Hi, we want a floor-standing stir-fry robot in the catalogue, the tilting-drum kind. It's for canteens, school kitchens and takeaways that can't find wok cooks. Someone tips in cut ingredients, and the machine cooks, seasons, serves and rinses itself, batch after batch through a lunch service. We expect about 300 a year.

A batch is 10 kg of food, with the pot at up to 250 °C. Heat is electric: 15 kW from 400 V three-phase. It has to add nine seasonings by itself, four dry and five liquid, plus plain water, and the dry ones mustn't cake in the steam. It serves into standard GN 1/1-65 pans (EN 631, 530 x 325 x 65 mm). Changing between loading, cooking, serving and rinsing should never take more than 10 seconds. Water comes in cold at 3 bar through a G1/2 connection. Floors get mopped and sauce goes everywhere, so keep water and grease out of the electrics. Whoever cleans it should get the pot out without opening a cabinet. One emergency stop has to kill heat and motion, and the drum must stay where it is.

Space is tight: at most 1,050 mm wide and 1,550 mm high, and 1,100 mm deep including the drum's swing and whatever sticks out at the back, not counting cord and hose. Keep it under 230 kg so that ordinary kitchen floors and a pallet truck can take it. We're a stainless sheet-metal shop. At this volume nobody will cut press tools or moulds for it, and we can't machine a big welded assembly here. That goes to an outside shop, so please no more than one such job per machine.

**Design reasoning**

### What ten kilos of food asks for

Loose vegetables and noodles weigh roughly half a kilo per litre, so a batch fills about 20 litres and needs as much again to tumble in. I take a pot 420 mm across and 427 mm deep: π × 2.1² × 4.27 = 59 litres, less 4 for the rounded corner, leaves 55. Cooking happens near 70° from upright. There the level line from the lip is only 427 × tan 20° = 155 mm deep at the floor, so a wet full batch must cook more upright.

### Turn the pot, not a paddle

A fixed pot with stirring arms needs a shaft and seal in the food, and the arms block serving. A turning pot needs only one welded blade, 43 mm high. Food would stick to the wall at √(9.81 / 0.21) = 6.8 rad/s, or 65 rpm, so I stop at 40 rpm. Lifting the batch at 150 mm radius takes 98 N × 0.15 m = 15 N m. A 0.64 N m motor through 75:1 at 75% gives 36 N m.

### One axis, four positions

The drum stands upright for loading and seasoning, lies at about 70° to fry, pours at about 150° and rinses at 210°, mouth down over a drain. The rim's outermost point sweeps a radius of 447 mm, and that circle sets the layout. With the axis 667 mm up, the rim passes 27 mm above a GN pan on the tray and 41 mm from the seasoning box, and the drum's rear cap passes 18 mm from the bay's back.

The seasoning box could stand beside the drum, but its 436 mm depth turned sideways would make the machine 1,366 mm wide. Above the bay it costs only height. Between deck and box that leaves a gap of 134 mm, through which a hand could reach the drum from behind. A grille welded to the deck closes it; its 8 mm slots stop a finger √(458² + 353²) - 447 = 131 mm from the rim's circle. The electrics fill a 234 mm cabinet on the right; the left one needs only 124 mm.

### Heating a wall that moves

Radiant elements would heat the drum as much as the pot, and would stay hot after a stop. Induction crosses the gap to a turning pot directly. The pot is therefore magnetic ferritic stainless (443, listed as 430), 3 mm thick, and the coil goes right round it: 22 turns of 7 mm litz wire, 11 mm from the steel. At an estimated 6.4 ohm, 48 A gives 48² × 6.4 = 14.7 kW; this has to be measured. Felt and a mica former keep the pot's heat off the winding, and a fan in the drum cools it. A pyrometer and a separate 280 °C limiter look at the pot through a gap between the two halves of the winding.

### Holding a hot pot at both ends

A spindle alone would carry the pot on two bearings only 44 mm apart, with the mouth more than 400 mm ahead of them. I add three rollers near the mouth. Spindle and rollers would then fight over the pot's position, so the brass coupler sits loosely on the spindle's hexagon and can rock. Disc springs hold it down with about 600 N, or 360 N at the worst tolerances. The inverted pot, at 17 kg, and a stuck batch pull 27 kg × 9.81 = 265 N. How much force the springs lose in the heat under the pot is to be tested. The top roller stands 2.5 mm clear, because the hot pot grows and is never quite round. Past 180° the pot settles onto it.

The pot screws onto the coupler by M36 x 2, in the direction that the spin tightens, and unscrews from the mouth. If only a live motor held the spindle, it could turn under the cleaner's hands, so the spin motor has a spring brake that holds without power. The drive tightens the pot with 50 N m at most, and the brake holds 1 N m × 75 = 75 N m. It is 26 mm long and fits in the 30 mm between motor and rear cap.

### Tilting and holding still

While frying, the batch acts about 198 mm from the axis: at most 98 N × 0.198 m = 19 N m, and with the drum's own imbalance I estimate 30 N m. Even a whole batch sliding to the rim asks for no more than 98 N × 0.447 m = 44 N m, or 55 N m with the drum's imbalance. A 200 W servo, a 10:1 planetary stage and a 60:1 worm give 0.64 × 600 × 0.55 = 211 N m, of which the reducer is rated for 130. Speed is 3000 / 600 = 5 rpm, or 30°/s, so the whole 210° takes 7 s plus ramps. A spring brake holds the drum without power.

A foot-mounted reducer would need aligning with the trunnion. This one rides on it, and an arm 105 mm long stops it turning. At the 200 N m peak the arm's pin takes 1.9 kN at 53 mm from its plate: 101 N m on a 19.9 mm pin is 130 MPa, and stainless 304 yields at about 210 MPa. The weld at the pin's foot has yet to be worked out for fatigue.

### Wires into a drum that tilts

A slip ring for 48 A at induction frequency is a wearing part we don't need for 210°. The coil leads and earth pass through a 25 mm bore in the left trunnion, and motor and sensor wires through 15 mm in the right. Outside, each bundle winds on an acetal reel out of a hanging loop. The 40 mm journals follow from the larger bore; the drum's weight alone would allow less.

### Nine seasonings above the steam

All outlets lie in the box's floor, within the circle of the upright mouth. Dry seasonings go through four augers in acetal bodies that lift off two pins. One sliding shutter closes all four outlets whenever no auger turns; four separate flaps would need four actuators or a linkage. Liquids come from five 1.8 litre tanks through peristaltic pumps, in which sauce touches only the hose. Augers, nozzles and shutter are stainless 316, for the salt.

### Keeping water out

Bay walls, back and sloping drain pan are welded into one wet bay with a 45 mm drain. Where the trunnions pass through, a floating acetal collar carries a lip seal. Cabinet air enters through filters in the floor and leaves under hoods at the back. The cabinet's electrics sit on one plate: shallow units behind and below the hanging servo, the deep inverter further back.

### Making 300 a year without tools

Panels are 1 mm stainless 304, laser-cut and folded, on a welded frame of 40 x 1.5 mm tube. The pot is spun, since drawing it needs a press tool. Collars, reels and doser bodies are machined from acetal, not moulded.

The drum's two trunnion hubs must line up after welding. They are bored in line at an outside shop, which is the one large machining job. The frame needs none, because the flanged bearing units swivel.

### Assembly and service

The drum is 528 mm wide over its hubs and the bay 572, so it can't go in with its trunnions fitted. The welded drum, with spindle and motor, is wheeled in empty; the trunnions enter from the cabinets, and their nuts are tightened through the mouth. Bearings, wired plate and tilt drive follow. Then coupler, coil, front ring and pot go in from the front, and the seasoning box and the panels go on last. A failed coil comes out through the mouth as one cartridge, once the pot and the front ring with its 24 screws are off, the glued felt is peeled out and the leads behind it are unscrewed.

### Check against the brief

- **Width and height:** met, at 934 mm over the panel screws, of 1,050, and 1,386 mm, of 1,550.
- **Depth:** met without the guard that is still to come, at 962 mm from the swinging rim to the fan hoods; to be checked with it.
- **Mass:** my tally of the parts is about 204 kg. That is 26 kg under the limit, but the guard comes on top; to be weighed with it.
- **Pallet truck:** missed as drawn. The machine stands 70 mm off the floor, and a common truck's lowered forks are about 85 mm high. It needs feet at least 20 mm longer, or a pallet under it.
- **10 kg batch:** both drives have the torque, and the upright pot has the volume. At 70° it holds only about 7 litres below its lip, so the cooking angle for a full batch is to be tested.
- **15 kW and 250 °C:** to be tested with the real coil and pot.
- **Position changes within 10 s:** met by the drum, at 7 s for the longest, which leaves 3 s for ramps. Taking the pan out before rinsing comes on top and must be timed.
- **Nine seasonings and water:** met, with four augers, five pumps and a water valve. Caking behind the shutter is to be tested.
- **GN pan:** it fits: its body goes between the tray's slide covers, which are 524 mm apart, and its 530 mm rim lies above them. But it holds 9 litres, so a full batch needs more than one. The tilt program that stops the pour between pans has to be worked out. It must also come out before rinsing.
- **G1/2 water at 3 bar:** connection met; rinsing to be tested.
- **Splash protection:** to be tested.
- **Pot out without opening a cabinet:** no cabinet is in the way, and with the emergency stop pressed the spin motor's brake holds the spindle. Loosening a tight pot is to be tested. The pot weighs about 17 kg and is a two-person lift.
- **Emergency stop:** the circuit cuts heat, motors and water, and both brakes fall in; to be tested.
- **Tooling:** met, with no press tools or moulds and one outside machining job.

Two more weak spots remain. Protection from the moving drum is missed: the tilt drive trips 30 N m above its load, which is 67 N at the rim, but that saves no hand from a hot pot or its turning blade. Before release the bay's open front and top need an interlocked guard that stops heat, tilt and spin when it is opened. It has 1,100 - 962 = 138 mm of depth to stand in. How it opens for loading and lets the tray out has to be worked out, and a risk assessment must judge it together with loading and serving. The model still lacks this guard. The right trunnion has only 2.5 mm of steel between its drive keyway and its cable bore, so it needs a fatigue test.

design.py (build123d, millimetres) builds the pieces and their assembly, and ends with product, the parts list, where each made piece names the folder of its shop programs. Its other words: bodies: what moves as one, the first standing still; joins: how the copies of a body hold; joints: a tree, each at 0 in the pose drawn; holds_by: the pair that keeps a setting, or hand, or load; stops: copies that meet at the end of a range; couples: gears, screws, belts and cables; cables: drawn only; order: each copy with the way it comes from, and how far; show: about six seconds of the product at work; carries: the load of its use; yearly: how many are made in a year; spec: the ratings, loads, sizes and flows of such a product; drives: what moves each axis; tools: tool points with their payload; unit: two parts of one bought reducer or screw. Part 1 of 5:

FILE: design.py
"""Tilting-drum stir-fry robot: a welded stainless cabinet, an induction-heated pot that spins in a tilting drum, and a nine-channel seasoning box."""

from math import asin, atan, cos, degrees, radians, sin, sqrt, tan

from build123d import *

# x = 0 is the middle of the bay, y = 0 the foot of the front, z = 0 the floor.

# ---- Body
SKIN = 1  # cabinet sheet
EDGE_BREAK = 0.2  # brushed on the cut edges that a hand meets, after cutting and folding
LEFT, RIGHT, BAY = -410, 520, 286  # outer faces, and half the bay
DEPTH = 835
BASE, CREASE, DECK = 70, 280, 1020
LEAN = 70  # the fronts lean back above the crease
SLOPE = degrees(atan(LEAN / (DECK - CREASE)))
WALL = BAY + SKIN  # cabinet side of the bay walls
LEFT_MID, RIGHT_MID = (LEFT - BAY) / 2, (RIGHT + BAY) / 2
LEFT_WIDTH, RIGHT_WIDTH = -LEFT - BAY - 2 * SKIN, RIGHT - BAY - 2 * SKIN
BORDER = 40  # round the side panels
PANEL_GAP, PANEL_TOP_GAP, PANEL_LIP = 0.6, 3, 18
PANEL_SCREW_Y, PANEL_SCREW_Z = (83, DEPTH - 83), 127
TAB_Y, TAB_W, TAB_T, TAB_DEPTH, CLEAT_T = (250, 650), 40, 1.5, 11, 4  # tabs and cleats behind the side panels
SEAL_W, SEAL_T, SEAL_BITE, TOP_SEAL, SIDE_SEAL = 12, 6, 0.7, 680, 865  # lip strips round the side panels
STEP_Y, RECESS_Y = 722, 822  # the stepped back of the bay
BACK_CREASES = (323, 484, 846, 980)
RAIL_TOP, PAN_LOW = 125, 113  # the drain pan falls from the front rail to the back
PAN_FALL = degrees(atan((RAIL_TOP - PAN_LOW) / STEP_Y))
DRAIN_D, DRAIN_WALL, DRAIN_Y, DRAIN_LENGTH = 45, 1.5, 695, 40
DUCT_D, DUCT_Y, DUCT_Z = 30, 800, (190, 260)  # cable ways behind the lower step
COVER_LAP, COVER_SCREW_X, COVER_SCREW_Z = 30, 303, (130, 545, 960)  # rear cover
COVER_SCREWS = [(s * COVER_SCREW_X, z) for s in (-1, 1) for z in COVER_SCREW_Z]
GRILLE_FOLD, GRILLE_SLOT, GRILLE_PITCH, GRILLE_SLOTS = 15, (100, 8), 16, 34  # rear grille, between deck and seasoning box
FAN_SIDE, FAN_DEPTH, FAN_PITCH, FAN_BORE, FAN_FLANGE = 120, 38, 105, 116, 4  # 120 mm axial fan
BACK_FANS, HOOD_SIZE = [(430, 710), (430, 900)], (132, 140, 42)  # x, z; each blows down out of a hood
GLAND_AT, VALVE_AT = (342, 700), (-365, 400)  # x, z of the mains gland and water inlet
WASH_Z, JET_WASHER = 375, (10.2, 16, 1.5)  # of the jet in the lower slope of the bay's back, and its sealing ring
INLET_Y, INLET_SLOTS, INLET_PITCH = (360, 600), 12, 14  # air inlets in the right floor
MAT_SIZE, MAT_STUDS = (160, 208, 10), (0, 186)  # their filters
CABINET_EARTH_AT = (480, 600)  # x, z of the earth stud inside the back

# ---- Frame
TUBE, TUBE_WALL, TUBE_R = 40, 1.5, 4
FRAME_X = WALL + TUBE / 2
FRAME_LOW, FRAME_HIGH = BASE + SKIN + TUBE, DECK - SKIN - TUBE  # the posts stand between these
BEARER_Y, BEARER_X = (100, 745), (-390, 500)
RIVET_HOLE, RIVET_HEAD, RIVET_LENGTH = 7, (10, 1), 12  # blind rivet nut M5
FOOT_X, FOOT_PAD, FOOT_STEM, FOOT_HEIGHT, BOSS_D = (LEFT_MID, RIGHT_MID), 62, 12, 128, 20

# ---- Tilt axis; angles count from mouth up, toward the cook
AXIS_Y, AXIS_Z = 362, 667
TILT = 70
TILT_RANGE, OVERTRAVEL = (0, 210), 4  # dosing to washing
PLATE_W, PLATE_H, PLATE_T, PLATE_X = 170, 250, 15, 290  # bearing plates
POST_Y = (AXIS_Y - (PLATE_W + TUBE) / 2, AXIS_Y + (PLATE_W + TUBE) / 2, BEARER_Y[1])
UNIT_X = PLATE_X + PLATE_T
UNIT_BOLTS, UNIT_FLANGE, UNIT_HOLLOW, UNIT_RING = 102, 16, 5.6, 2  # flange bearing UCF208
TRUNNION_D = 45
JOURNAL_D, DRIVE_D, LEFT_BORE, RIGHT_BORE, SLIP = 40, 28, 25, 15, 0.03
TRUNNION_HOLE, TRUNNION_FLANGE = 50, (49, 3)  # the wall's hole lets keys and flange through
HUB_X, HUB_LENGTH, HUB_D, HUB_SPIGOT, NOSE_LENGTH, NOSE_PITCH = 234, 30, 68, 60, 10, 1.5  # a trunnion's threaded nose stands out of its hub
SHOULDER = UNIT_X + UNIT_RING - HUB_X - 1  # 1 short of the bearing, which grips by its grub screws
HUB_KEY, DRIVE_KEY = (12, 8, 28, 5), (8, 7, 50, 4)  # DIN 6885: width, height, length, depth in the shaft
HUB_SEAT, DRIVE_SEAT = ((width - 0.04, *rest) for width, *rest in (HUB_KEY, DRIVE_KEY))  # P9: the keys are driven in
COLLAR_D, COLLAR_FLOAT, COLLAR_PLAY, COLLAR_FLANGE, COLLAR_LIP, TRUNNION_SEAL = 69, 1.5, 0.2, 100, 3, (45, 62, 8)
SPONGE_T, SPONGE_SQUEEZED = 6, 4  # between collar and bay wall
WORM_X, WORM_CENTRES, WORM_HUB, WORM_FACE, WORM_PILOT, WORM_PCD, WORM_INPUT = 414, 63, 112, 106, 80, 95, 95  # size 63 worm reducer
WORM_RATIO, STAGE_RATIO, SPIN_RATIO = 60, 10, 75
STAGE_LENGTH, STAGE_BOLTS, SERVO_BOLTS, SERVO_LENGTH = 70, 66, 49.5, 140
BRACKET_T, BRACKET_R, BRACKET_REACH, TORQUE_BUSH, TORQUE_PIN = 6, (58, 28), 105, (20, 36, 12), 78  # torque arm, its rubber bush, and the length of its pin
DRIVE_START = WORM_X - WORM_HUB / 2 - HUB_X
RIGHT_LENGTH, LEFT_LENGTH = DRIVE_START + WORM_HUB + 13, 138
LEVER_START, LEVER_T, LEVER_HEX, CLIP_D = 123, 10, 34, 32  # stop lever on the left trunnion
LEVER_SWING = (TILT_RANGE[1] - TILT_RANGE[0]) / 2 + OVERTRAVEL  # each way from pointing straight back
LEVER_HEAD, LEVER_TIP = (105, 160), 8  # radii between which it strikes, and half its tip
STOP_Y = AXIS_Y - LEVER_HEAD[1] * sin(radians(LEVER_SWING - 90)) - LEVER_TIP * cos(radians(LEVER_SWING - 90))
STOP_X, STOP_R, SWITCH_OFFSET, SWITCH_SETBACK, BUFFER_H, LIMIT_T = -(HUB_X + LEVER_START + LEVER_T / 2), 136, 32, 6, 20, 6
REEL_R, REEL_WALL, REEL_LANE, REEL_THROAT, REEL_BEND, REEL_SEAT, REEL_GAP = 76, 3, 9, 42, 26, 10, 90  # cable reels on the trunnions' ends
REEL_X, REEL_CORES, REEL_HUBS, REEL_SCREW_R = (-390, 505), (52, 55.5), (33, 24), 26  # left and right: the lanes' middles, and radii
REEL_STARTS, REEL_BORES = (LEVER_START + LEVER_T, RIGHT_LENGTH - REEL_SEAT), (REEL_THROAT, DRIVE_D + 0.1)
SADDLE_D, SADDLE_WALL, SADDLE_Z, SADDLE_LENGTHS, LOOP_DROP = 45, 1.5, (440, 585), (75, 184), 85  # the cables hang in a loop from each reel to a saddle

# ---- Drum: z runs along the pot, from the tilt axis toward the mouth
DRUM_R, RIM_Z, RIM_SKIRT, RIM_T, RIM_BEND = 262, 365, 30, 2, 4
SHELL_T, SHELL_FRONT, SHELL_REAR = 1.2, 320, -135
CAP_R, CAP_END = 190, -402
CAP_FLANGE, CAP_SCREW_R, CAP_SCREW_COUNT, CAP_BENDS = 215, 205, 10, (8, 4)
VENT_D, VENT_WALL, VENT_LENGTH, VENT_X, VENT_Z, BREATHER_D = 50, 1.5, 25, 183, (-205, -295), 80  # air inlets in the cap's flanks, which never face up
POT_R, POT_FLAT, POT_FLOOR, POT_T = 210, 84, -62, 3
KNUCKLE = POT_R - POT_FLAT  # radius from floor to wall
KNUCKLE_Z = POT_FLOOR + KNUCKLE
BLADE_H, BLADE_T, BLADE_FRONT, BLADE_END = 43, 3, 311, -15
RING_T, RING_BORE, UPSTAND_T, UPSTAND_H, REAR_T = 3, 217, 1, 30, 4  # front ring, its upstand, and rear plate
RING_GASKET_T, RING_GASKET_SQUEEZED = 3, 2.4
RING_BACK = SHELL_FRONT + RING_GASKET_SQUEEZED
LUGS, LUG_T, LUG_BORE, LUG_SPAN, SHELL_SCREW_R = 8, 5, 249, 43.5, 254.5
LUG_ANGLES = [k * 360 / LUGS for k in range(LUGS)]
LUG_SCREW_ANGLES = (-15, 0, 15)  # from a lug's middle: the screws stand evenly round the ring
CRADLE_T, CRADLE_R, CRADLE_W, CRADLE_X = 5, 7, 110, 254
CRADLE_BACK = SHELL_REAR + REAR_T
CRADLE_FACE = CRADLE_BACK + CRADLE_T
ROLLER_D, ROLLER_W, ROLLER_GAPS = 32, 14, {90: 2.5, 215: 0, 325: 0}  # by angle; the top roller stands clear of the hot, slightly oval pot
ROLLER_R = POT_R + POT_T + ROLLER_D / 2
DRUM_FAN_AT, DRUM_WAY_AT, DRUM_EARTH_AT = (0, -118), (120, 95), (-120, 95)  # on the rear plate
JUNCTION_AT, JUNCTION_SIZE, JUNCTION_HOLES = (0, 130), (60, 30, 25), (76, 0)  # terminals of the sensors and the fan
COIL_BLOCK_AT, COIL_BLOCK_SIZE, COIL_BLOCK_HOLES = (-110, -105), (50, 44, 35), (0, 60)  # terminals of the coil

# ---- Coil cartridge: 22 turns round the pot give 6.4 ohm and 120 uH, so 15 kW take 48 A. It slides out through the mouth
BARRIER_IN, BARRIER_T, BARRIER_BORE, BARRIER_TOP = 133, 5, 50, 290  # felt, radii about the knuckle
BARRIER_OUT = BARRIER_IN + BARRIER_T
COIL_Z, COIL_WIRE, COIL_TURNS, COIL_GAP, SIGHT_D = 127, 7, 22, 12, 8  # the pot's sensors look through a gap in the middle of the winding
COIL_LENGTH = COIL_TURNS * COIL_WIRE + COIL_GAP
FORMER_R, FORMER_T, FORMER_LENGTH = POT_FLAT + BARRIER_OUT, 2, 180
COIL_IN = FORMER_R + FORMER_T
COIL_OUT = COIL_IN + COIL_WIRE
FERRITES, FERRITE_SIZE = 24, (5, 18, 180)
RIB_T, RIB_FOOT, RIB_KNEE, RIB_ARM, RIB_PLAY = 5, 240, -70, 40, 0.4  # its arm follows the knuckle to RIB_ARM degrees from the floor
RIB_ANGLES = [angle + 180 / LUGS for angle in LUG_ANGLES]
SENSOR_R, SENSOR_SIZE, SENSOR_HOLES, SENSOR_ANGLES = 239, (14, 14, 40), 24, RIB_ANGLES[1:3]  # pyrometer and limiter, each beside a rib
PROBE_Z, PROBE_ANGLES = 175, (82.5, 97.5)  # thermistor and cut-out, on the top of the winding, where it is hottest

# ---- Spindle
POT_HUB_D, POT_HUB_FLANGE, POT_SEAT, POT_THREAD = 50, 90, -93, (36, 2)  # M36 x 2: the pot spins the way that tightens it, and unscrews from the mouth
COUPLER_SEAT, COUPLER_WEB, COUPLER_THREAD, COUPLER_END, COUPLER_NECK, COUPLER_BORE = -108, (-92, -89), -75, -71, 33, 21
HEX_AF, HEX_PLAY, HEX_LENGTH, HEX_PILOT = 23.9, 0.3, 12, 24.5
DRAW_SHOULDER, DRAW_THREAD, DRAW_DISCS, DRAW_SPRING = 10, 16, 3, (10.2, 20, 0.8, 1)  # disc springs DIN 2093 B 20 in series: bore, outside, thickness, fitted height
SPINDLE_D, SPINDLE_END, SPINDLE_FLANGE, SPINDLE_SEAL = 30, -195, 48, (35, 52, 7)
SEAT_D = SPINDLE_D + 0.01  # k6
BEARING_OD, BEARING_W, BEARING_FRONT, SPACER_LENGTH = 62, 16, -126, 28  # two 6206
BEARING_REAR = BEARING_FRONT - 2 * BEARING_W - SPACER_LENGTH
HOUSING_D, HOUSING_NOSE, HOUSING_FRONT, HOUSING_REAR, HOUSING_LIP, HOUSING_PCD = 112, 76, -114, -206, 3, 94
GEAR_SIDE, GEAR_PILOT, GEAR_BOLTS, GEAR_SHAFT, GEAR_LENGTH, MOTOR_LENGTH, SPIN_BRAKE = 86, 73, 69.6, 16, 90, 75, 26  # NEMA 34 face; the brake sits behind the motor
GEAR_SOCKET, KEYWAY_END = -160, -168
KEYWAY_RELIEF = (22, KEYWAY_END, 4)  # the groove that the keyway runs out into: diameter, start, width

# ---- Tray
TRAY_T, TRAY_LOW, TRAY_TOP, TRAY_FRONT, TRAY_FACE_T = 1.2, 127, 170, 561, 1.5  # for a pan GN 1/1-65 (EN 631), of 9 litres: the rim sweeps 90 above the floor
SLIDE_T, SLIDE_H, SLIDE_LENGTH, SLIDE_START, SLIDE_Z, TRAY_TRAVEL = 12.7, 35, 600, 10, 148, 450
SLIDE_SCREW_Y = (160, 360, 560)
TRAY_HALF, TRAY_END = BAY - SLIDE_T, STEP_Y - 4
GRATE_Y, GRATE_W, GRATE_L, GRATE_LAP = 638, 500, 150, (7, 14)
GRATE_PINS, GRATE_TABS = [(-238, 68), (238, 68)], (512, 40, 30, 18)  # finger tabs: across both, width, height, hole
DASH_Y, DASH_PITCH = (440, 455), 52
SLIDE_COVER_W, SLIDE_COVER_START = 24, 85

# ---- Controls on the right front
SCREEN_W, SCREEN_H, SCREEN_Z, SCREEN_PROUD, GLASS_W, GLASS_H = 168, 260, 837, 7, 131, 224
GLASS_T, GLASS_ROOM = 2, 1.2
SCREEN_BODY, SCREEN_DEEP, SCREEN_SCREWS, GASKET_T, GASKET_SQUEEZED = (150, 242), 40, (100, 210), 3, 2
BUTTON_Z, BUTTON_SPACING, BUTTON_HOLE, POWER_D, MUSHROOM_D = 622, 110, 22.3, 30, 44

# ---- Seasoning box
LEG_W, HEAD_Y, HEAD_LOW, HEAD_TOP = 25, 399, 1154, 1386
HEAD_X, LEG_X = BAY + LEG_W, BAY + LEG_W / 2
SOLE_T, BAR_T, BAR_END, LEG_SCREW_Y, BOX_SCREW_Y, KEY_HOLE = 3, 6, 785, (428, 560, 690), (446, 578, 708), 10
RISER_Y, RISER_D, HOSE_HOLE, GRIP = 800, 16, 12, (120, 40)
FLOOR_T, INNER_T, LID_LIP, LEDGE_Y = 2, 1.5, 14, (490, 770)
HEAD_FLOOR = HEAD_LOW + FLOOR_T
WINDOW_W, WINDOW_H, WINDOW_T, PANE_T, WINDOW_Z = 570, 182, 1, 1, 1272
CHANNELS, CHANNEL_PITCH, FIELD_W, FIELD_H, FIELD_FRAME = 9, 56, 50, 126, (512, 136)
LAMPS, LAMP_PITCH, LAMP_W, LAMP_H, LAMP_OFFSET = 6, 14, 4, 9, (-14, -5)
CHANNEL_X = [(k - (CHANNELS - 1) / 2) * CHANNEL_PITCH for k in range(CHANNELS)]
LAMP_ROWS = [(k - (LAMPS - 1) / 2) * LAMP_PITCH + LAMP_OFFSET[1] for k in range(LAMPS)]
LAMP_SPOTS = [(x + LAMP_OFFSET[0], y) for x in CHANNEL_X for y in LAMP_ROWS]
BOARD_T, BOARD_STAND = 1.6, 10
CHANNEL_BOARD, CHANNEL_POSTS = (520, 130), [(k - CHANNELS / 2) * CHANNEL_PITCH for k in range(CHANNELS + 1)]  # a post on each side of every plug
CHANNEL_HOLES = [(x, -58) for x in CHANNEL_POSTS] + [(x, 58) for x in CHANNEL_POSTS[::3]] + [(x, 16) for x in CHANNEL_POSTS[::CHANNELS]]
CHANNEL_PLUGS, BOX_PLUGS = [(x, -57) for x in CHANNEL_X], {"supply": (250, -22), "bus": (250, 3), "shutter": (-251, -38)}  # on the back of the channel board
BOARD_COVER, COVER_STAND, COVER_POSTS = (540, 144), 18, [(-252, 58), (252, 58), (-196, -58), (196, -58)]
DOSER_PITCH, OUTLET_Y, WATER_Y, OUTLET_D = 76, 455, 505, 16  # all outlets lie over the upright pot
DOSER_X = [(k - 1.5) * DOSER_PITCH for k in range(4)]
NOZZLES = [((k - 2) * DOSER_PITCH, OUTLET_Y) for k in range(5)] + [(0, WATER_Y)]
DOSER_SIDE, DOSER_ENDS, DOSER_AXIS, DOSER_INLET, INLET_D, NECK_D, NECK_H = 50, (-22, 88), 22, 44, 20, 36, 8  # y from the outlet
DOSER_PINS, DOSER_FLANGE, DOSER_MOTOR_SCREWS, NECK_PITCH = ((16, 20), (-16, 66)), 43, ((-16.5, -16.5), (16.5, -16.5)), 2
PIN_D, PIN_LENGTH, PIN_PLAY = 5, 10, 0.3  # pins that stand in holes of a sheet, and are welded from below and ground flush
SHUTTER_Y, SHUTTER_SPINE, SHUTTER_TONGUE, SHUTTER_REACH, SHUTTER_GAP = 424, 16, 19, 11, 1.3  # one comb under all four powder outlets
SHUTTER_STROKE, SHUTTER_EAR, SHUTTER_PINS = 18, -165, (-DOSER_PITCH, DOSER_PITCH)
SOLENOID_X, SOLENOID_SIZE, SOLENOID_HOLES, PLUNGER_D, PLUNGER_LENGTH = -222, (64, 38, 30), ((-20, -12), (20, 12)), 11, 63
AUGER_D, AUGER_ROOT, AUGER_LEAD, AUGER_GROOVE, AUGER_JOURNAL = 22, 12, 8, 6, 8
AUGER_STEPS, AUGER_SET_SCREW = (0, 10, 19, 80, 92, 107), 100  # tip, stem, flights, relief, hub, end
AUGER_TAPER = 5  # at each end the flight runs down into the root over this length
PUMP_WALL_Y, PUMP_Z, PUMP_PITCH, PUMP_SCREWS, HOSE_Z = 670, 1295, 112, 56, 1218
PUMP_X = [(k - 2) * PUMP_PITCH for k in range(5)]
TANK_W, TANK_L, TANK_H, TANK_Y, RACK_H = 102, 108, 185, 768, 100

# ---- Electrics in the right cabinet; places are y, z on the mounting plate
MOUNT_T, MOUNT_X = 2, WALL + TUBE
MOUNT_SCREW_Z = (150, 512, 942)
MOUNT_SCREWS = [(y, z) for y in POST_Y for z in MOUNT_SCREW_Z if (y, z) != (POST_Y[0], MOUNT_SCREW_Z[2])]
INVERTER_AT, INVERTER_SIZE, INVERTER_HOLES = (610, 322), (240, 310, 130), (210, 330)
SUPPLY_AT, SUPPLY_SIZE, SUPPLY_HOLES = (318, 285), (124, 225, 41), (60, 245)
FILTER_AT, FILTER_SIZE, FILTER_HOLES = (425, 250), (70, 150, 45), (0, 170)
DRIVER_AT, DRIVER_SIZE, DRIVER_HOLES = (360, 455), (110, 70, 35), (130, 0)
SERVO_DRIVE_AT, SERVO_DRIVE_SIZE, SERVO_DRIVE_HOLES = (525, 830), (45, 150, 135), (0, 170)
CONTROLLER_AT, CONTROLLER_SIZE, CONTROLLER_HOLES = (665, 840), (160, 110), (148, 98)
CONTROLLER_PLUGS = {"supply": (-55, -45), "safety": (-36, -45), "drum": (-10, -45), "low limit": (15, -45), "high limit": (30, -45), "valve": (45, -45), "drives": (60, -45),
                    "screen": (-55, 45), "power button": (-35, 45), "box": (-15, 45), "low fan": (40, 45), "high fan": (55, 45)}
DIN_AT, DIN_LENGTH, DIN_HOLES = (622, 600), 290, (150, 0)
DIN_Y = {"fuses": 494, "relay": 520, "drive contactor": 556, "contactor": 603, "breaker": 668, "terminals": 738}
EARTH_AT = (690, 735)

CLEAR = {3: 3.4, 4: 4.5, 5: 5.5, 6: 6.6, 8: 9, 10: 10.5}  # clearance holes
CLINCH = {3: (4.2, 6.3, 1.5), 4: (5.4, 7.9, 2)}  # clinch nuts: hole, body, height
SINK = {3: 6.72, 4: 8.96}  # heads of ISO 10642
STAND = (Align.CENTER, Align.CENTER, Align.MIN)
HANG = (Align.CENTER, Align.CENTER, Align.MAX)


# ---- Sketch helpers
def grid(pitch, at=(0, 0)):
    """The two or four holes of a pattern."""
    return sorted({(at[0] + u * pitch[0] / 2, at[1] + v * pitch[1] / 2) for u in (-1, 1) for v in (-1, 1)})


def polar(radius, angles):
    return [(radius * cos(radians(a)), radius * sin(radians(a))) for a in angles]


def frame_at(origin, z_dir, x_dir=None):
    return Plane(origin=origin, x_dir=x_dir, z_dir=z_dir).location


def rounded_outline(corners):
    """A polygon whose corners (x, y, radius) are rounded."""
    with BuildSketch() as outline:
        with BuildLine():
            Polyline(*[c[:2] for c in corners], close=True)
        make_face()
        for x, y, radius in (c for c in corners if len(c) == 3):
            fillet(outline.vertices().sort_by_distance((x, y, 0))[0], radius)
    return outline.sketch


def folded(path, t, r=None):
    """Section of a sheet that is bent along path with inside radius r; the metal lies to the left."""
    r = r or t
    ways = [(Vector(b) - Vector(a)).normalized() for a, b in zip(path, path[1:])]
    near, far = [], []
    for point, a, b in zip(path, ways[:1] + ways, ways + ways[-1:]):
        shift = Vector(-a.Y - b.Y, a.X + b.X) * (t / (1 + a.dot(b)))
        turn = a.cross(b).Z
        radii = [(), ()] if abs(turn) < 1e-9 else [(r + t,), (r,)][:: 1 if turn > 0 else -1]
        near.append((*point, *radii[0]))
        far.append((point[0] + shift.X, point[1] + shift.Y, *radii[1]))
    return rounded_outline(near + far[::-1])


def half_section(*corners):
    """Corners (radius, z) of a turned piece, to be revolved about z."""
    return Plane.XZ * rounded_outline(corners)


def bowl_layer(inner, outer, start, top):
    """Half section of a layer that follows the pot: floor from radius start, knuckle between two radii, wall up to top."""
    knuckle = lambda r, a: (POT_FLAT + r * sin(radians(a)), KNUCKLE_Z - r * cos(radians(a)))
    with BuildSketch(Plane.XZ) as layer:
        with BuildLine():
            lips = []
            for r in (inner, outer):
                end = knuckle(r, 90)
                lips.append((end[0], top))
                Line((start, KNUCKLE_Z - r), knuckle(r, 0))
                ThreePointArc(knuckle(r, 0), knuckle(r, 45), end)
                Line(end, lips[-1])
            Line(*lips)
            Line((start, KNUCKLE_Z - inner), (start, KNUCKLE_Z - outer))
        make_face()
    return layer.sketch


def groove_ring(groove):
    """What lies outside a groove (diameter, start, width) in a shaft."""
    with BuildSketch(Plane.XY.offset(groove[1])) as outside:
        Circle(groove[0])
        Circle(groove[0] / 2, mode=Mode.SUBTRACT)
    return outside.sketch


def keyed(d, width, height):
    """A shaft or bore with a key or keyway that stands height above it, toward +x."""
    with BuildSketch() as shape:
        Circle(d / 2)
        Rectangle(d / 2 + height, width, align=(Align.MIN, Align.CENTER))
    return shape.sketch


def cut_edges(sheet, thickness):
    """The edges of a sheet's outline and cut-outs, on both its sides. Round holes are left out: studs, screws and grommets sit in them."""
    cut_faces = sheet.faces().filter_by(lambda face: 2 * face.area < thickness * sum(edge.length for edge in face.edges()))
    borders = set(cut_faces.edges())
    return [edge for edge in (sheet.faces() - cut_faces).edges() if edge in borders and not edge.is_closed]


def front_plane(z, x=0):
    """The leaning front at height z, seen from outside."""
    return Plane((x, (z - CREASE) * tan(radians(SLOPE)), z), (1, 0, 0), (0, -cos(radians(SLOPE)), sin(radians(SLOPE))))


SIDE_OUTLINE = [(0, BASE), (DEPTH, BASE), (DEPTH, DECK), (LEAN, DECK, 2 * SKIN), (0, CREASE)]
OPENING = [(BORDER, BASE + BORDER), (DEPTH - BORDER, BASE + BORDER), (DEPTH - BORDER, DECK - BORDER), (LEAN + BORDER, DECK - BORDER)]
HOUSING_SCREWS = polar(HOUSING_PCD / 2, range(0, 360, 60))
CAP_SCREWS = polar(CAP_SCREW_R, [(k + 0.5) * 360 / CAP_SCREW_COUNT for k in range(CAP_SCREW_COUNT)])
LUG_SCREWS = polar(SHELL_SCREW_R, LUG_SCREW_ANGLES)
SHELL_SCREWS = polar(SHELL_SCREW_R, [lug + angle for lug in LUG_ANGLES for angle in LUG_SCREW_ANGLES])
WORM_SCREWS = polar(WORM_PCD / 2, range(45, 405, 90))
FAN_SCREWS = grid((FAN_PITCH, FAN_PITCH))
BLOCK_SCREWS = grid(JUNCTION_HOLES, JUNCTION_AT) + grid(COIL_BLOCK_HOLES, COIL_BLOCK_AT)
REAR_THREADS = CAP_SCREWS + BLOCK_SCREWS + grid((FAN_PITCH, FAN_PITCH), DRUM_FAN_AT)
GEAR_SCREWS = [p for holes, at in ((INVERTER_HOLES, INVERTER_AT), (FILTER_HOLES, FILTER_AT), (DRIVER_HOLES, DRIVER_AT), (SERVO_DRIVE_HOLES, SERVO_DRIVE_AT), (SUPPLY_HOLES, SUPPLY_AT)) for p in grid(holes, at)]
ROLLER_SPOTS = [polar(ROLLER_R + gap, [angle])[0] for angle, gap in ROLLER_GAPS.items()]
SENSORS = [Rot(0, 0, angle) * Pos(SENSOR_R, (RIB_T + SENSOR_SIZE[1]) / 2, COIL_Z) for angle in SENSOR_ANGLES]
SIGHTS = [sensor * Plane.YZ.location for sensor in SENSORS]
MOUNT_NUTS = GEAR_SCREWS + grid(DIN_HOLES, DIN_AT)
SOLENOID_SCREWS = [(SOLENOID_X + x, SHUTTER_Y + y) for x, y in SOLENOID_HOLES]
MATS_AT = [(TUBE / 2, y) for y in INLET_Y]  # on the right floor
PUMP_HOLES = [p for x in PUMP_X for p in grid((PUMP_SCREWS, 0), (x, PUMP_Z))]
PANEL_LOW, PANEL_TOP = BASE + BORDER + PANEL_GAP, DECK - BORDER - PANEL_TOP_GAP
PANEL_CORNERS = [Vector(0, y + way * PANEL_GAP, z) for (y, _), way, z in zip([OPENING[0], *OPENING[:0:-1]], (1, 1, -1, -1), (PANEL_LOW, PANEL_TOP, PANEL_TOP, PANEL_LOW))]
PANEL_FOLDS = list(zip(PANEL_CORNERS, PANEL_CORNERS[1:]))  # front, top and rear
PANEL_SLOT = SKIN + TAB_DEPTH + TAB_T / 2 + 0.3  # behind a panel's face
LOWER_SLOPE = Vector(0, RECESS_Y - STEP_Y, BACK_CREASES[1] - BACK_CREASES[0])
WASH = frame_at(Vector(0, STEP_Y, BACK_CREASES[0]) + LOWER_SLOPE * ((WASH_Z - BACK_CREASES[0]) / LOWER_SLOPE.Z), LOWER_SLOPE.cross(Vector(1, 0, 0)), (1, 0, 0))  # its z points out of the bay


# ---- Frame
def square_tube(length):
    """40 mm tube along z from 0."""
    with BuildPart() as tube:
        with BuildSketch():
            RectangleRounded(TUBE, TUBE, TUBE_R)
            RectangleRounded(TUBE - 2 * TUBE_WALL, TUBE - 2 * TUBE_WALL, TUBE_R - TUBE_WALL, mode=Mode.SUBTRACT)
        extrude(amount=length)
    return tube.part


def make_bearer():
    with BuildPart() as bearer:
        add(square_tube(BEARER_X[1] - BEARER_X[0]))
        with Locations(*[Plane.YZ.location * Pos(0, x - BEARER_X[0]) for x in FOOT_X]):
            Hole(BOSS_D / 2)
    return bearer.part


def make_sill():
    return square_tube(BEARER_Y[1] - BEARER_Y[0] - TUBE)


def make_left_post():
    return square_tube(FRAME_HIGH - FRAME_LOW)


def make_right_post():
    with BuildPart() as post:
        add(square_tube(FRAME_HIGH - FRAME_LOW))
        with Locations(*[Plane.YZ.offset(TUBE / 2).location * Pos(0, z - FRAME_LOW) for z in MOUNT_SCREW_Z]):
            Hole(RIVET_HOLE / 2, TUBE / 2)  # rivet nuts for the mounting plate
    return post.part


def top_rail(side):
    """Along z from its front end; x is up, with the holes of a support's rivet nuts."""
    start = POST_Y[0] - TUBE / 2
    with BuildPart() as rail:
        add(square_tube(POST_Y[2] + TUBE / 2 - start))
        with Locations(*[Plane.YZ.offset(TUBE / 2).location * Pos(side * (LEG_X - FRAME_X), y - start) for y in LEG_SCREW_Y]):
            Hole(RIVET_HOLE / 2, TUBE / 2)
    return rail.part


def make_left_top_rail():
    return top_rail(-1)


def make_right_top_rail():
    return top_rail(1)


def make_foot_boss():
    with BuildPart() as boss:
        Cylinder(BOSS_D / 2 - 0.1, TUBE, align=STAND)
        chamfer(boss.edges().filter_by(GeomType.CIRCLE), 0.5)
        Hole(FOOT_STEM / 2)  # M12
    return boss.part


def make_bearing_plate():
    with BuildPart() as plate:
        with BuildSketch():
            Rectangle(PLATE_W, PLATE_H)
            Circle(COLLAR_D / 2 + COLLAR_FLOAT, mode=Mode.SUBTRACT)
            with GridLocations(UNIT_BOLTS, UNIT_BOLTS, 2, 2):
                Circle(14 / 2, mode=Mode.SUBTRACT)  # M14 for the bearing
            with Locations((0, BRACKET_REACH)):
                Circle(TORQUE_BUSH[0] / 2 + 0.1, mode=Mode.SUBTRACT)  # for the torque pin
        extrude(amount=PLATE_T)
    return plate.part


def make_torque_pin():
    with BuildPart() as pin:
        Cylinder(TORQUE_BUSH[0] / 2 - 0.05, TORQUE_PIN, align=STAND)
        chamfer(pin.edges().filter_by(GeomType.CIRCLE), 1)
    return pin.part


def round_tube(d, wall, length):
    with BuildPart() as tube:
        Cylinder(d / 2, length, align=STAND)
        Hole(d / 2 - wall)
    return tube.part


def make_left_saddle():
    return round_tube(SADDLE_D, SADDLE_WALL, SADDLE_LENGTHS[0])


def make_right_saddle():
    return round_tube(SADDLE_D, SADDLE_WALL, SADDLE_LENGTHS[1])


def make_limit_bracket():
    """The foot lies on x = 0; the buffer and a limit switch stand on y = 0."""
    reach = -STOP_X - MOUNT_X
    with BuildPart() as bracket:
        extrude(folded([(-reach - 20, 0), (0, 0), (0, -45)][::-1], LIMIT_T, 2 * LIMIT_T), amount=SWITCH_OFFSET + 20, both=True)
        with BuildSketch(Plane.XZ):
            with Locations((-reach, 0)):
                Circle(CLEAR[6] / 2)
                with GridLocations(0, 2 * SWITCH_OFFSET, 1, 2):
                    SlotOverall(22, 18.5, rotation=90)
        extrude(amount=LIMIT_T, mode=Mode.SUBTRACT)
    return bracket.part


# ---- Cabinet; these pieces keep the product's y and z
def make_bay_wall(broken=True):
    with BuildPart() as wall:
        with BuildSketch(Plane.YZ):
            add(rounded_outline(SIDE_OUTLINE))
            with Locations(*[(y, BASE) for y in BEARER_Y]):
                Rectangle(TUBE + 0.6, 2 * (FRAME_LOW - BASE) + 0.6, mode=Mode.SUBTRACT)
            with Locations((AXIS_Y, AXIS_Z)):
                Circle(TRUNNION_HOLE / 2, mode=Mode.SUBTRACT)
            with Locations(*[(DUCT_Y, z) for z in DUCT_Z]):
                Circle(DUCT_D / 2, mode=Mode.SUBTRACT)
            with Locations(*[(y, SLIDE_Z) for y in SLIDE_SCREW_Y]):
                Circle(CLEAR[4] / 2, mode=Mode.SUBTRACT)
        extrude(amount=SKIN / 2, both=True)
        if broken:
            chamfer(cut_edges(wall, SKIN), EDGE_BREAK)
    return wall.part


def make_side_frame(broken=True):
    with BuildPart() as frame:
        with BuildSketch(Plane.YZ):
            add(rounded_outline(SIDE_OUTLINE))
            add(rounded_outline(OPENING), mode=Mode.SUBTRACT)
        extrude(amount=SKIN / 2, both=True)
        if broken:
            chamfer(cut_edges(frame, SKIN), EDGE_BREAK)
    return frame.part


def cabinet_skin(width, leg):
    """Front and deck in one strip; leg is the x of the support that stands on it."""
    with BuildPart() as skin:
        extrude(Plane.YZ * folded([(DEPTH, DECK), (LEAN, DECK), (0, CREASE), (0, BASE)], SKIN), amount=width / 2, both=True)
        with Locations(*[(leg, y, DECK) for y in LEG_SCREW_Y]):
            Hole(RIVET_HEAD[0] / 2 + 0.6, SKIN)  # the rivet nuts' heads lie in these
        with Locations((leg, RISER_Y, DECK)):
            Hole(RISER_D / 2, SKIN)
    return skin.part


def make_left_skin(broken=True):
    with BuildPart() as skin:
        add(cabinet_skin(LEFT_WIDTH, -LEG_X - LEFT_MID))
        if broken:
            chamfer(cut_edges(skin, SKIN), EDGE_BREAK)
    return skin.part


def make_right_skin(broken=True):
    with BuildPart() as skin:
        add(cabinet_skin(RIGHT_WIDTH, LEG_X - RIGHT_MID))
        with BuildSketch(front_plane(SCREEN_Z)):
            RectangleRounded(SCREEN_BODY[0] + 1, SCREEN_BODY[1] + 1, 4)
        with BuildSketch(front_plane(BUTTON_Z)):
            with GridLocations(BUTTON_SPACING, 0, 2, 1):
                Circle(BUTTON_HOLE / 2)
        extrude(amount=-2 * SKIN, mode=Mode.SUBTRACT)
        if broken:
            chamfer(cut_edges(skin, SKIN), EDGE_BREAK)
    return skin.part


def cabinet_back(width, middle, side):
    """Sketch in the product's x and z, with the seats of three clinch nuts"""
    with BuildSketch() as back:
        with Locations((middle, BASE)):
            Rectangle(width, DECK - SKIN - BASE, align=(Align.CENTER, Align.MIN))
        with Locations(*[(side * COVER_SCREW_X, z) for z in COVER_SCREW_Z]):
            Circle(CLINCH[4][0] / 2, mode=Mode.SUBTRACT)
    return back.sketch


def make_left_back(broken=True):
    with BuildPart() as back:
        with BuildSketch(Plane.XZ):
            add(cabinet_back(LEFT_WIDTH, LEFT_MID, -1))
            with Locations(VALVE_AT):
                Circle(21.5 / 2, mode=Mode.SUBTRACT)  # G1/2 inlet
        extrude(amount=SKIN)
        if broken:
            chamfer(cut_edges(back, SKIN), EDGE_BREAK)
    return back.part


def make_right_back(broken=True):
    with BuildPart() as back:
        with BuildSketch(Plane.XZ):
            add(cabinet_back(RIGHT_WIDTH, RIGHT_MID, 1))
            with Locations(GLAND_AT):
                Circle(25.2 / 2, mode=Mode.SUBTRACT)  # M25 gland
            with Locations(*BACK_FANS):
                with Locations(*FAN_SCREWS):
                    Circle(CLINCH[4][0] / 2, mode=Mode.SUBTRACT)
                for y in range(-54, 55, 9):  # finger-proof grille
                    with Locations((0, y)):
                        SlotOverall(2 * round(sqrt((FAN_BORE / 2) ** 2 - y**2)), 7, mode=Mode.SUBTRACT)
        extrude(amount=SKIN)
        if broken:
            chamfer(cut_edges(back, SKIN), EDGE_BREAK)
    return back.part


def hood(width, height, depth):
    """A back at z = depth, folded down to z = 0 at its sides and top; it is open below."""
    x, y, inset = width / 2, height / 2, 2 * SKIN + 0.3
    with BuildPart() as part:
        extrude(Plane.XZ.offset(y) * folded([(x, 0), (x, depth), (-x, depth), (-x, 0)], SKIN), amount=height - inset, dir=(0, 1, 0))
        extrude(Plane.YZ * folded([(y, 0), (y, depth), (-y, depth)], SKIN), amount=x - inset, both=True)
    return part.part


def make_fan_hood():
    """Keeps splashes from a grille; its corners are welded shut"""
    return hood(*HOOD_SIZE)


def cabinet_floor(width):
    """Sketch with the holes of two feet"""
    with BuildSketch() as floor:
        with Locations((0, SKIN)):
            Rectangle(width, DEPTH - 2 * SKIN, align=(Align.CENTER, Align.MIN))
        with Locations(*[(0, y) for y in BEARER_Y]):
            Circle(FOOT_STEM / 2 + 1, mode=Mode.SUBTRACT)
    return floor.sketch


def make_left_floor(broken=True):
    with BuildPart() as floor:
        extrude(cabinet_floor(LEFT_WIDTH), amount=SKIN)
        if broken:
            chamfer(cut_edges(floor, SKIN), EDGE_BREAK)
    return floor.part


def make_right_floor(broken=True):
    with BuildPart() as floor:
        with BuildSketch():
            add(cabinet_floor(RIGHT_WIDTH))
            with Locations(*MATS_AT):
                with Locations(*grid(MAT_STUDS)):
                    Circle(4 / 2, mode=Mode.SUBTRACT)  # clinch studs
                with GridLocations(0, INLET_PITCH, 1, INLET_SLOTS):
                    SlotOverall(140, 8, mode=Mode.SUBTRACT)
        extrude(amount=SKIN)
        if broken:
            chamfer(cut_edges(floor, SKIN), EDGE_BREAK)
    return floor.part


def make_right_panel(broken=True):
    """Its face lies on x = 0. The top and the upright edges are folded in against lip strips, and it hangs by two slots in its top."""
    with BuildPart() as panel:
        with BuildSketch(Plane.YZ):
            add(rounded_outline([(p.Y, p.Z) for p in PANEL_CORNERS]))
        extrude(amount=SKIN, dir=(-1, 0, 0))
        for a, b in PANEL_FOLDS:
            edge = Plane(a, (1, 0, 0), (a - b).normalized())
            with BuildSketch(edge):
                Rectangle(4 * SKIN, 7 * SKIN)  # room for the fold
            extrude(amount=2 * (b - a).length, both=True, mode=Mode.SUBTRACT)
            extrude(edge.offset(-5) * folded([(0, -8), (0, 0), (-PANEL_LIP, 0)], SKIN), amount=(b - a).length - 10, dir=(b - a).normalized())
        with Locations(*[(-PANEL_SLOT, y, PANEL_TOP) for y in TAB_Y]):
            Box(TAB_T + 1, TAB_W + 1, SKIN, align=HANG, mode=Mode.SUBTRACT)
        with Locations(*[Plane.YZ.location * Pos(y, PANEL_SCREW_Z) for y in PANEL_SCREW_Y]):
            Hole(CLEAR[4] / 2, SKIN)  # for button heads: the sheet is too thin to be countersunk flush
        if broken:
            chamfer(cut_edges(panel, SKIN), EDGE_BREAK)
    return panel.part


def make_left_panel(broken=True):
    with BuildPart() as panel:
        add(make_right_panel(broken))
        mirror(about=Plane.YZ, mode=Mode.REPLACE)
    return panel.part


def make_panel_tab():
    """On the back of a frame, with y = 0 at the top of the opening; it reaches down through a slot of the panel"""
    with BuildPart() as tab:
        extrude(Plane.YZ * folded([(-14, TAB_DEPTH), (10, TAB_DEPTH), (10, 0), (32, 0)], TAB_T), amount=TAB_W / 2, both=True)
    return tab.part


def make_panel_cleat():
    """Takes a screw of a side panel"""
    with BuildPart() as cleat:
        with BuildSketch():
            with Locations((0, -15)):
                RectangleRounded(TAB_W, 50, 4)
            Circle(4 / 2, mode=Mode.SUBTRACT)  # M4
        extrude(amount=CLEAT_T)
    return cleat.part


def make_bay_liner(broken=True):
    """The stepped back of the bay, and the strip of deck above it."""
    steps = [(STEP_Y, PAN_LOW + 3), *zip((STEP_Y, RECESS_Y, RECESS_Y, STEP_Y), BACK_CREASES), (STEP_Y, DECK), (DEPTH, DECK)]
    with BuildPart() as liner:
        extrude(Plane.YZ * folded(steps[::-1], SKIN), amount=BAY, both=True)
        with Locations(WASH):
            Hole(CLEAR[10] / 2, 2 * SKIN)  # for the wash jet
        if broken:
            chamfer(cut_edges(liner, SKIN), EDGE_BREAK)
    return liner.part


def drain_plane():
    """The underside of the pan at the drain."""
    top = Plane((0, DRAIN_Y, RAIL_TOP - DRAIN_Y * tan(radians(PAN_FALL))), (1, 0, 0), (0, sin(radians(PAN_FALL)), cos(radians(PAN_FALL))))
    return top.offset(-SKIN)


def make_drain_pan(broken=True):
    """The bottom front rail and the sloping floor under the tray."""
    back = STEP_Y + SKIN
    low = RAIL_TOP - back * tan(radians(PAN_FALL))
    with BuildPart() as pan:
        extrude(Plane.YZ * folded([(back, low + 20), (back, low), (0, RAIL_TOP), (0, BASE), (15, BASE)], SKIN), amount=BAY, both=True)
        with Locations(drain_plane().offset(SKIN)):
            Hole(DRAIN_D / 2 - DRAIN_WALL, 2 * SKIN)
        if broken:
            chamfer(cut_edges(pan, SKIN), EDGE_BREAK)
    return pan.part


def make_drain_pipe():
    with BuildPart() as pipe:
        Cylinder(DRAIN_D / 2, DRAIN_LENGTH, align=HANG)
        Hole(DRAIN_D / 2 - DRAIN_WALL)
    return pipe.part


def make_rear_grille(broken=True):
    """Stands on the deck, z = 0, and ends just under the seasoning box; its folds point to the back"""
    high = HEAD_LOW - DECK - 2
    with BuildPart() as grille:
        extrude(Plane.YZ * folded([(GRILLE_FOLD, high), (0, high), (0, 0), (GRILLE_FOLD, 0)], SKIN), amount=BAY - 1, both=True)
        with BuildSketch(Plane.XZ):
            with Locations((0, high / 2)):
                with GridLocations(GRILLE_PITCH, 0, GRILLE_SLOTS, 1):
                    SlotOverall(*GRILLE_SLOT, rotation=90)
        extrude(amount=-SKIN, mode=Mode.SUBTRACT)
        if broken:
            chamfer(cut_edges(grille, SKIN), EDGE_BREAK)
    return grille.part


def make_rear_cover(broken=True):
    """Laps the cabinets' backs; its folds reach into the bay"""
    low, high = BASE, DECK - 2 * SKIN
    with BuildPart() as cover:
        extrude(Plane.YZ * folded([(-60, low), (SKIN, low), (SKIN, high), (-15, high)], SKIN), amount=BAY - 1, both=True)
        with BuildSketch(Plane.XZ):
            with Locations((0, (low + high) / 2)):
                RectangleRounded(2 * (BAY + COVER_LAP), high - low - 12, 4)
            with Locations(*COVER_SCREWS):
                Circle(CLEAR[4] / 2, mode=Mode.SUBTRACT)
        extrude(amount=-SKIN)
        if broken:
            chamfer(cut_edges(cover, SKIN), EDGE_BREAK)
    return cover.part


# ---- Tray
def make_tray(broken=True):
    inset = 2 * TRAY_T + 0.3
    with BuildPart() as tray:
        sides = folded([(-TRAY_HALF, TRAY_TOP - 4), (-TRAY_HALF, TRAY_LOW), (TRAY_HALF, TRAY_LOW), (TRAY_HALF, TRAY_TOP - 4)], TRAY_T)
        extrude(Plane.XZ.offset(-TRAY_FACE_T - inset) * sides, amount=TRAY_END - TRAY_FACE_T - 2 * inset, dir=(0, 1, 0))
        ends = folded([(TRAY_FACE_T, TRAY_TOP - 4), (TRAY_FACE_T, TRAY_LOW), (TRAY_END, TRAY_LOW), (TRAY_END, TRAY_TOP - 10)], TRAY_T)
        extrude(Plane.YZ * ends, amount=TRAY_HALF - inset, both=True)
        with BuildSketch(Plane.XY.offset(TRAY_LOW)):
            with Locations((0, GRATE_Y)):
                RectangleRounded(GRATE_W - 2 * GRATE_LAP[0], GRATE_L - 2 * GRATE_LAP[1], 6)
            with Locations(*[(0, y) for y in DASH_Y]):
                with GridLocations(DASH_PITCH, 0, 10, 1):
                    SlotOverall(36, 4)
        extrude(amount=TRAY_T, mode=Mode.SUBTRACT)
        with Locations(*[Plane.YZ.location * Pos(y, SLIDE_Z) for y in SLIDE_SCREW_Y]):
            Hole(CLEAR[4] / 2)
        if broken:
            chamfer(cut_edges(tray, TRAY_T), EDGE_BREAK)
    return tray.part


def make_tray_front(broken=True):
    with BuildPart() as front:
        with BuildSketch():
            RectangleRounded(TRAY_FRONT, TRAY_TOP - TRAY_LOW, 1)
        extrude(amount=TRAY_FACE_T)
        if broken:
            chamfer(cut_edges(front, TRAY_FACE_T), EDGE_BREAK)
    return front.part


def make_drain_plate(broken=True):
    """It lies on two pins, and lifts out between the slide covers by a tab at each end."""
    across, width, high, hole = GRATE_TABS
    with BuildPart() as plate:
        extrude(Plane.XZ * folded([(-across / 2, high), (-across / 2, 0), (across / 2, 0), (across / 2, high)], TRAY_T), amount=width / 2, both=True)
        with BuildSketch():
            RectangleRounded(GRATE_W, GRATE_L, 4)
        extrude(amount=TRAY_T)
        with BuildSketch():
            with Locations(*GRATE_PINS):
                Circle(CLEAR[6] / 2)
            for side in (-1, 1):  # herringbone slots
                with Locations((side * 128, 0)):
                    with GridLocations(20, 42, 11, 3):
                        SlotOverall(48, 4, rotation=-side * 45)
        extrude(amount=TRAY_T, mode=Mode.SUBTRACT)
        with Locations(Plane.YZ.location * Pos(0, high - hole / 2 - 4)):
            Hole(hole / 2)
        if broken:
            chamfer(cut_edges(plate, TRAY_T), EDGE_BREAK)
    return plate.part


def make_slide_cover():
    """Its straight edge lies on x = 0; the lip hangs inside the tray."""
    with BuildPart() as cover:
        extrude(Plane.XZ * folded([(SLIDE_COVER_W, -8), (SLIDE_COVER_W, SKIN), (0, SKIN)], SKIN), amount=(STEP_Y - SLIDE_COVER_START) / 2, both=True)
    return cover.part


# ---- Screen fittings
def make_screen_clamp():
    edge = SCREEN_BODY[1] / 2 + 8
    with BuildPart() as clamp:
        extrude(Plane.YZ * folded([(SCREEN_SCREWS[1] / 2 - 10, -SCREEN_DEEP - INNER_T), (edge, -SCREEN_DEEP - INNER_T), (edge, -SKIN)], INNER_T), amount=SCREEN_SCREWS[0] / 2 + 12, both=True)
        with Locations(*grid((SCREEN_SCREWS[0], 0), (0, SCREEN_SCREWS[1] / 2))):
            Hole(CLEAR[4] / 2)
    return clamp.part


def make_screen_gasket():
    """Closed-cell sponge, drawn before the clamps squeeze it by a third."""
    with BuildPart() as gasket:
        with BuildSketch():
            RectangleRounded(SCREEN_W - 2, SCREEN_H - 2, 9)
            RectangleRounded(SCREEN_BODY[0] + 1, SCREEN_BODY[1] + 1, 4, mode=Mode.SUBTRACT)
        extrude(amount=GASKET_T)
    return gasket.part


# ---- Tilt axis; the trunnions run along z from the inner faces of their hubs, with their keys on the x axis
def key_seat(shaft, key, middle):
    """A closed keyway, as a sketch on its floor."""
    width, _, length, depth = key
    with BuildSketch(Plane.YZ.offset(shaft / 2 - depth)) as seat:
        with Locations((0, middle)):
            SlotOverall(length, width, rotation=90)
    return seat.sketch


JOURNAL, SEEN = (JOURNAL_D - SLIP) / 2, TRUNNION_D / 2
FLANGE_R, FLANGE_END = TRUNNION_FLANGE[0] / 2, HUB_LENGTH + TRUNNION_FLANGE[1]
TRUNNION_NOSE = [(JOURNAL - 1, -NOSE_LENGTH), (JOURNAL, 1 - NOSE_LENGTH), (JOURNAL, HUB_LENGTH), (FLANGE_R, HUB_LENGTH), (FLANGE_R, FLANGE_END),
                 (SEEN, FLANGE_END), (SEEN, SHOULDER - 2), (SEEN - 0.7, SHOULDER), (JOURNAL, SHOULDER)]
LEVER_END = LEVER_START + LEVER_T
CLIP_GROOVE = (30.3, LEVER_END + 0.5, 1.6)  # DIN 471 32 x 1.5: diameter, start, width
DRIVE_GROOVE = (26.6, DRIVE_START + WORM_HUB + 0.1, 1.6)  # DIN 471 28 x 1.5


LEFT_OUTSIDE = [*TRUNNION_NOSE, (JOURNAL, LEVER_END - 1), (JOURNAL - 1, LEVER_END), (CLIP_D / 2, LEVER_END), (CLIP_D / 2, LEFT_LENGTH - 0.5), (CLIP_D / 2 - 0.5, LEFT_LENGTH)]
DRIVE_END = (DRIVE_D - SLIP) / 2
RIGHT_OUTSIDE = [*TRUNNION_NOSE, (JOURNAL, DRIVE_START - 1), (JOURNAL - 1, DRIVE_START), (DRIVE_END, DRIVE_START), (DRIVE_END, RIGHT_LENGTH - 0.5), (DRIVE_END - 0.5, RIGHT_LENGTH)]


def trunnion_blank(outside, bore, groove):
    """Hollow for the cables, with a circlip groove and two key seats; a nut on its nose, M40 x 1.5, draws its flange against the hub."""
    start, end = outside[0][1], outside[-1][1]
    with BuildPart() as blank:
        revolve(half_section((bore / 2 + 1, start), *outside, (bore / 2 + 1, end), (bore / 2, end - 1), (bore / 2, start + 1)), Axis.Z)
        extrude(groove_ring(groove), amount=groove[2], mode=Mode.SUBTRACT)
        for turn in (0, 180):
            extrude(Rot(0, 0, turn) * key_seat(JOURNAL_D, HUB_SEAT, HUB_LENGTH / 2), amount=HUB_KEY[1], mode=Mode.SUBTRACT)
    return blank.part


def make_left_trunnion():
    with BuildPart() as trunnion:
        add(trunnion_blank(LEFT_OUTSIDE, LEFT_BORE, CLIP_GROOVE))
        with BuildSketch(Plane.XY.offset(LEVER_START)):  # the hexagon that drives the stop lever
            Circle(JOURNAL_D)
            RegularPolygon(LEVER_HEX / 2, 6, major_radius=False, mode=Mode.SUBTRACT)
        extrude(amount=LEVER_T, mode=Mode.SUBTRACT)
    return trunnion.part


def make_right_trunnion():
    with BuildPart() as trunnion:
        add(trunnion_blank(RIGHT_OUTSIDE, RIGHT_BORE, DRIVE_GROOVE))
        extrude(key_seat(DRIVE_D, DRIVE_SEAT, WORM_X - HUB_X), amount=DRIVE_KEY[1], mode=Mode.SUBTRACT)
    return trunnion.part

HUB_STEP, HUB_KEYWAYS = CRADLE_X - CRADLE_T - HUB_X, (JOURNAL_D + 2 * (HUB_KEY[1] - HUB_KEY[3] + 0.3), HUB_KEY[0] + 0.05)  # across both, and their width
HUB_OUTSIDE = [(HUB_SPIGOT / 2 - 1, HUB_LENGTH), (HUB_SPIGOT / 2, HUB_LENGTH - 1), (HUB_SPIGOT / 2, HUB_STEP), (HUB_D / 2, HUB_STEP), (HUB_D / 2, 1), (HUB_D / 2 - 1, 0)]
HUB_INSIDE = [(JOURNAL_D / 2 + 0.5, HUB_LENGTH), (JOURNAL_D / 2, HUB_LENGTH - 0.5), (JOURNAL_D / 2, 0)]


def make_trunnion_hub():
    """Welded into the cradle and the shell, and then bored in line with the other; it has two keyways"""
    with BuildPart() as hub:
        revolve(half_section(*HUB_OUTSIDE, *HUB_INSIDE[::-1]), Axis.Z)
        Box(*HUB_KEYWAYS, HUB_LENGTH, align=STAND, mode=Mode.SUBTRACT)
    return hub.part


COLLAR_NECK = UNIT_X - WALL - SPONGE_SQUEEZED
COLLAR_LENGTH = COLLAR_NECK + UNIT_HOLLOW - 0.1
COLLAR_BORE = TRUNNION_D + COLLAR_PLAY
COLLAR_OUTSIDE = [(COLLAR_D / 2 - 1, 0), (COLLAR_D / 2, 1), (COLLAR_D / 2, COLLAR_NECK), (COLLAR_FLANGE / 2, COLLAR_NECK), (COLLAR_FLANGE / 2, COLLAR_LENGTH)]
COLLAR_INSIDE = [(TRUNNION_SEAL[1] / 2 + 1, COLLAR_LENGTH), (TRUNNION_SEAL[1] / 2, COLLAR_LENGTH - 1), (TRUNNION_SEAL[1] / 2, COLLAR_LIP), (COLLAR_BORE / 2, COLLAR_LIP), (COLLAR_BORE / 2, 0)]


def make_splash_collar():
    """Holds the lip seal behind the bay wall. It floats in the bearing plate and centres itself on the trunnion; its flange lies in the hollow back of the bearing"""
    with BuildPart() as collar:
        revolve(half_section(*COLLAR_OUTSIDE, *COLLAR_INSIDE), Axis.Z)
    return collar.part


def make_collar_gasket():
    """Closed-cell sponge, drawn before the collar squeezes it by a third against the bay wall"""
    with BuildPart() as gasket:
        Cylinder(COLLAR_D / 2, SPONGE_T, align=STAND)
        Hole(TRUNNION_HOLE / 2 + 0.5)
    return gasket.part


def make_stop_lever():
    """Points along +x. Its head tapers so that it meets both buffers squarely"""
    wide = LEVER_TIP + (LEVER_HEAD[1] - LEVER_HEAD[0]) * tan(radians(LEVER_SWING - 90))
    half = [(0, 20), (LEVER_HEAD[0] - 25, 12, 30), (LEVER_HEAD[0], wide, 5), (LEVER_HEAD[1], LEVER_TIP, 3)]
    with BuildPart() as lever:
        with BuildSketch():
            add(rounded_outline(half + [(x, -y, *r) for x, y, *r in half[::-1]]))
            Circle(REEL_HUBS[0])
            RegularPolygon(LEVER_HEX / 2 + 0.2, 6, major_radius=False, rotation=-LEVER_TURN, mode=Mode.SUBTRACT)
            with Locations(*LEVER_THREADS):
                Circle(4 / 2, mode=Mode.SUBTRACT)  # M4 for the reel
        extrude(amount=LEVER_T)
    return lever.part


LEVER_TURN = 90 + sum(TILT_RANGE) / 2  # from a corner of the trunnion's hexagon to the lever's arm
LEVER_THREADS = polar(REEL_SCREW_R, (90 - LEVER_TURN, 270 - LEVER_TURN))


def make_torque_bracket():
    """The reducer rides on the trunnion; this arm only stops it turning, through a rubber bush on a pin"""
    with BuildPart() as arm:
        with BuildSketch():
            with BuildLine():
                lean = degrees(asin((BRACKET_R[0] - BRACKET_R[1]) / BRACKET_REACH))
                boss = CenterArc((0, 0), BRACKET_R[0], 180 - lean, 180 + 2 * lean)
                eye = CenterArc((0, BRACKET_REACH), BRACKET_R[1], lean, 180 - 2 * lean)
                Line(boss @ 1, eye @ 0)
                Line(eye @ 1, boss @ 0)
            make_face()
        extrude(amount=BRACKET_T)
        Hole(WORM_PILOT / 2 + 0.15)
        with Locations(*WORM_SCREWS):
            Hole(CLEAR[8] / 2)
        with Locations((0, BRACKET_REACH)):
            Hole(TORQUE_BUSH[1] / 2)
    return arm.part


REEL_LANES = [abs(x) - HUB_X - start for x, start in zip(REEL_X, REEL_STARTS)]  # from each reel's foot
REEL_SCREWS, REEL_TIES = grid((0, 2 * REEL_SCREW_R)), grid((0, 36), (40, 0))
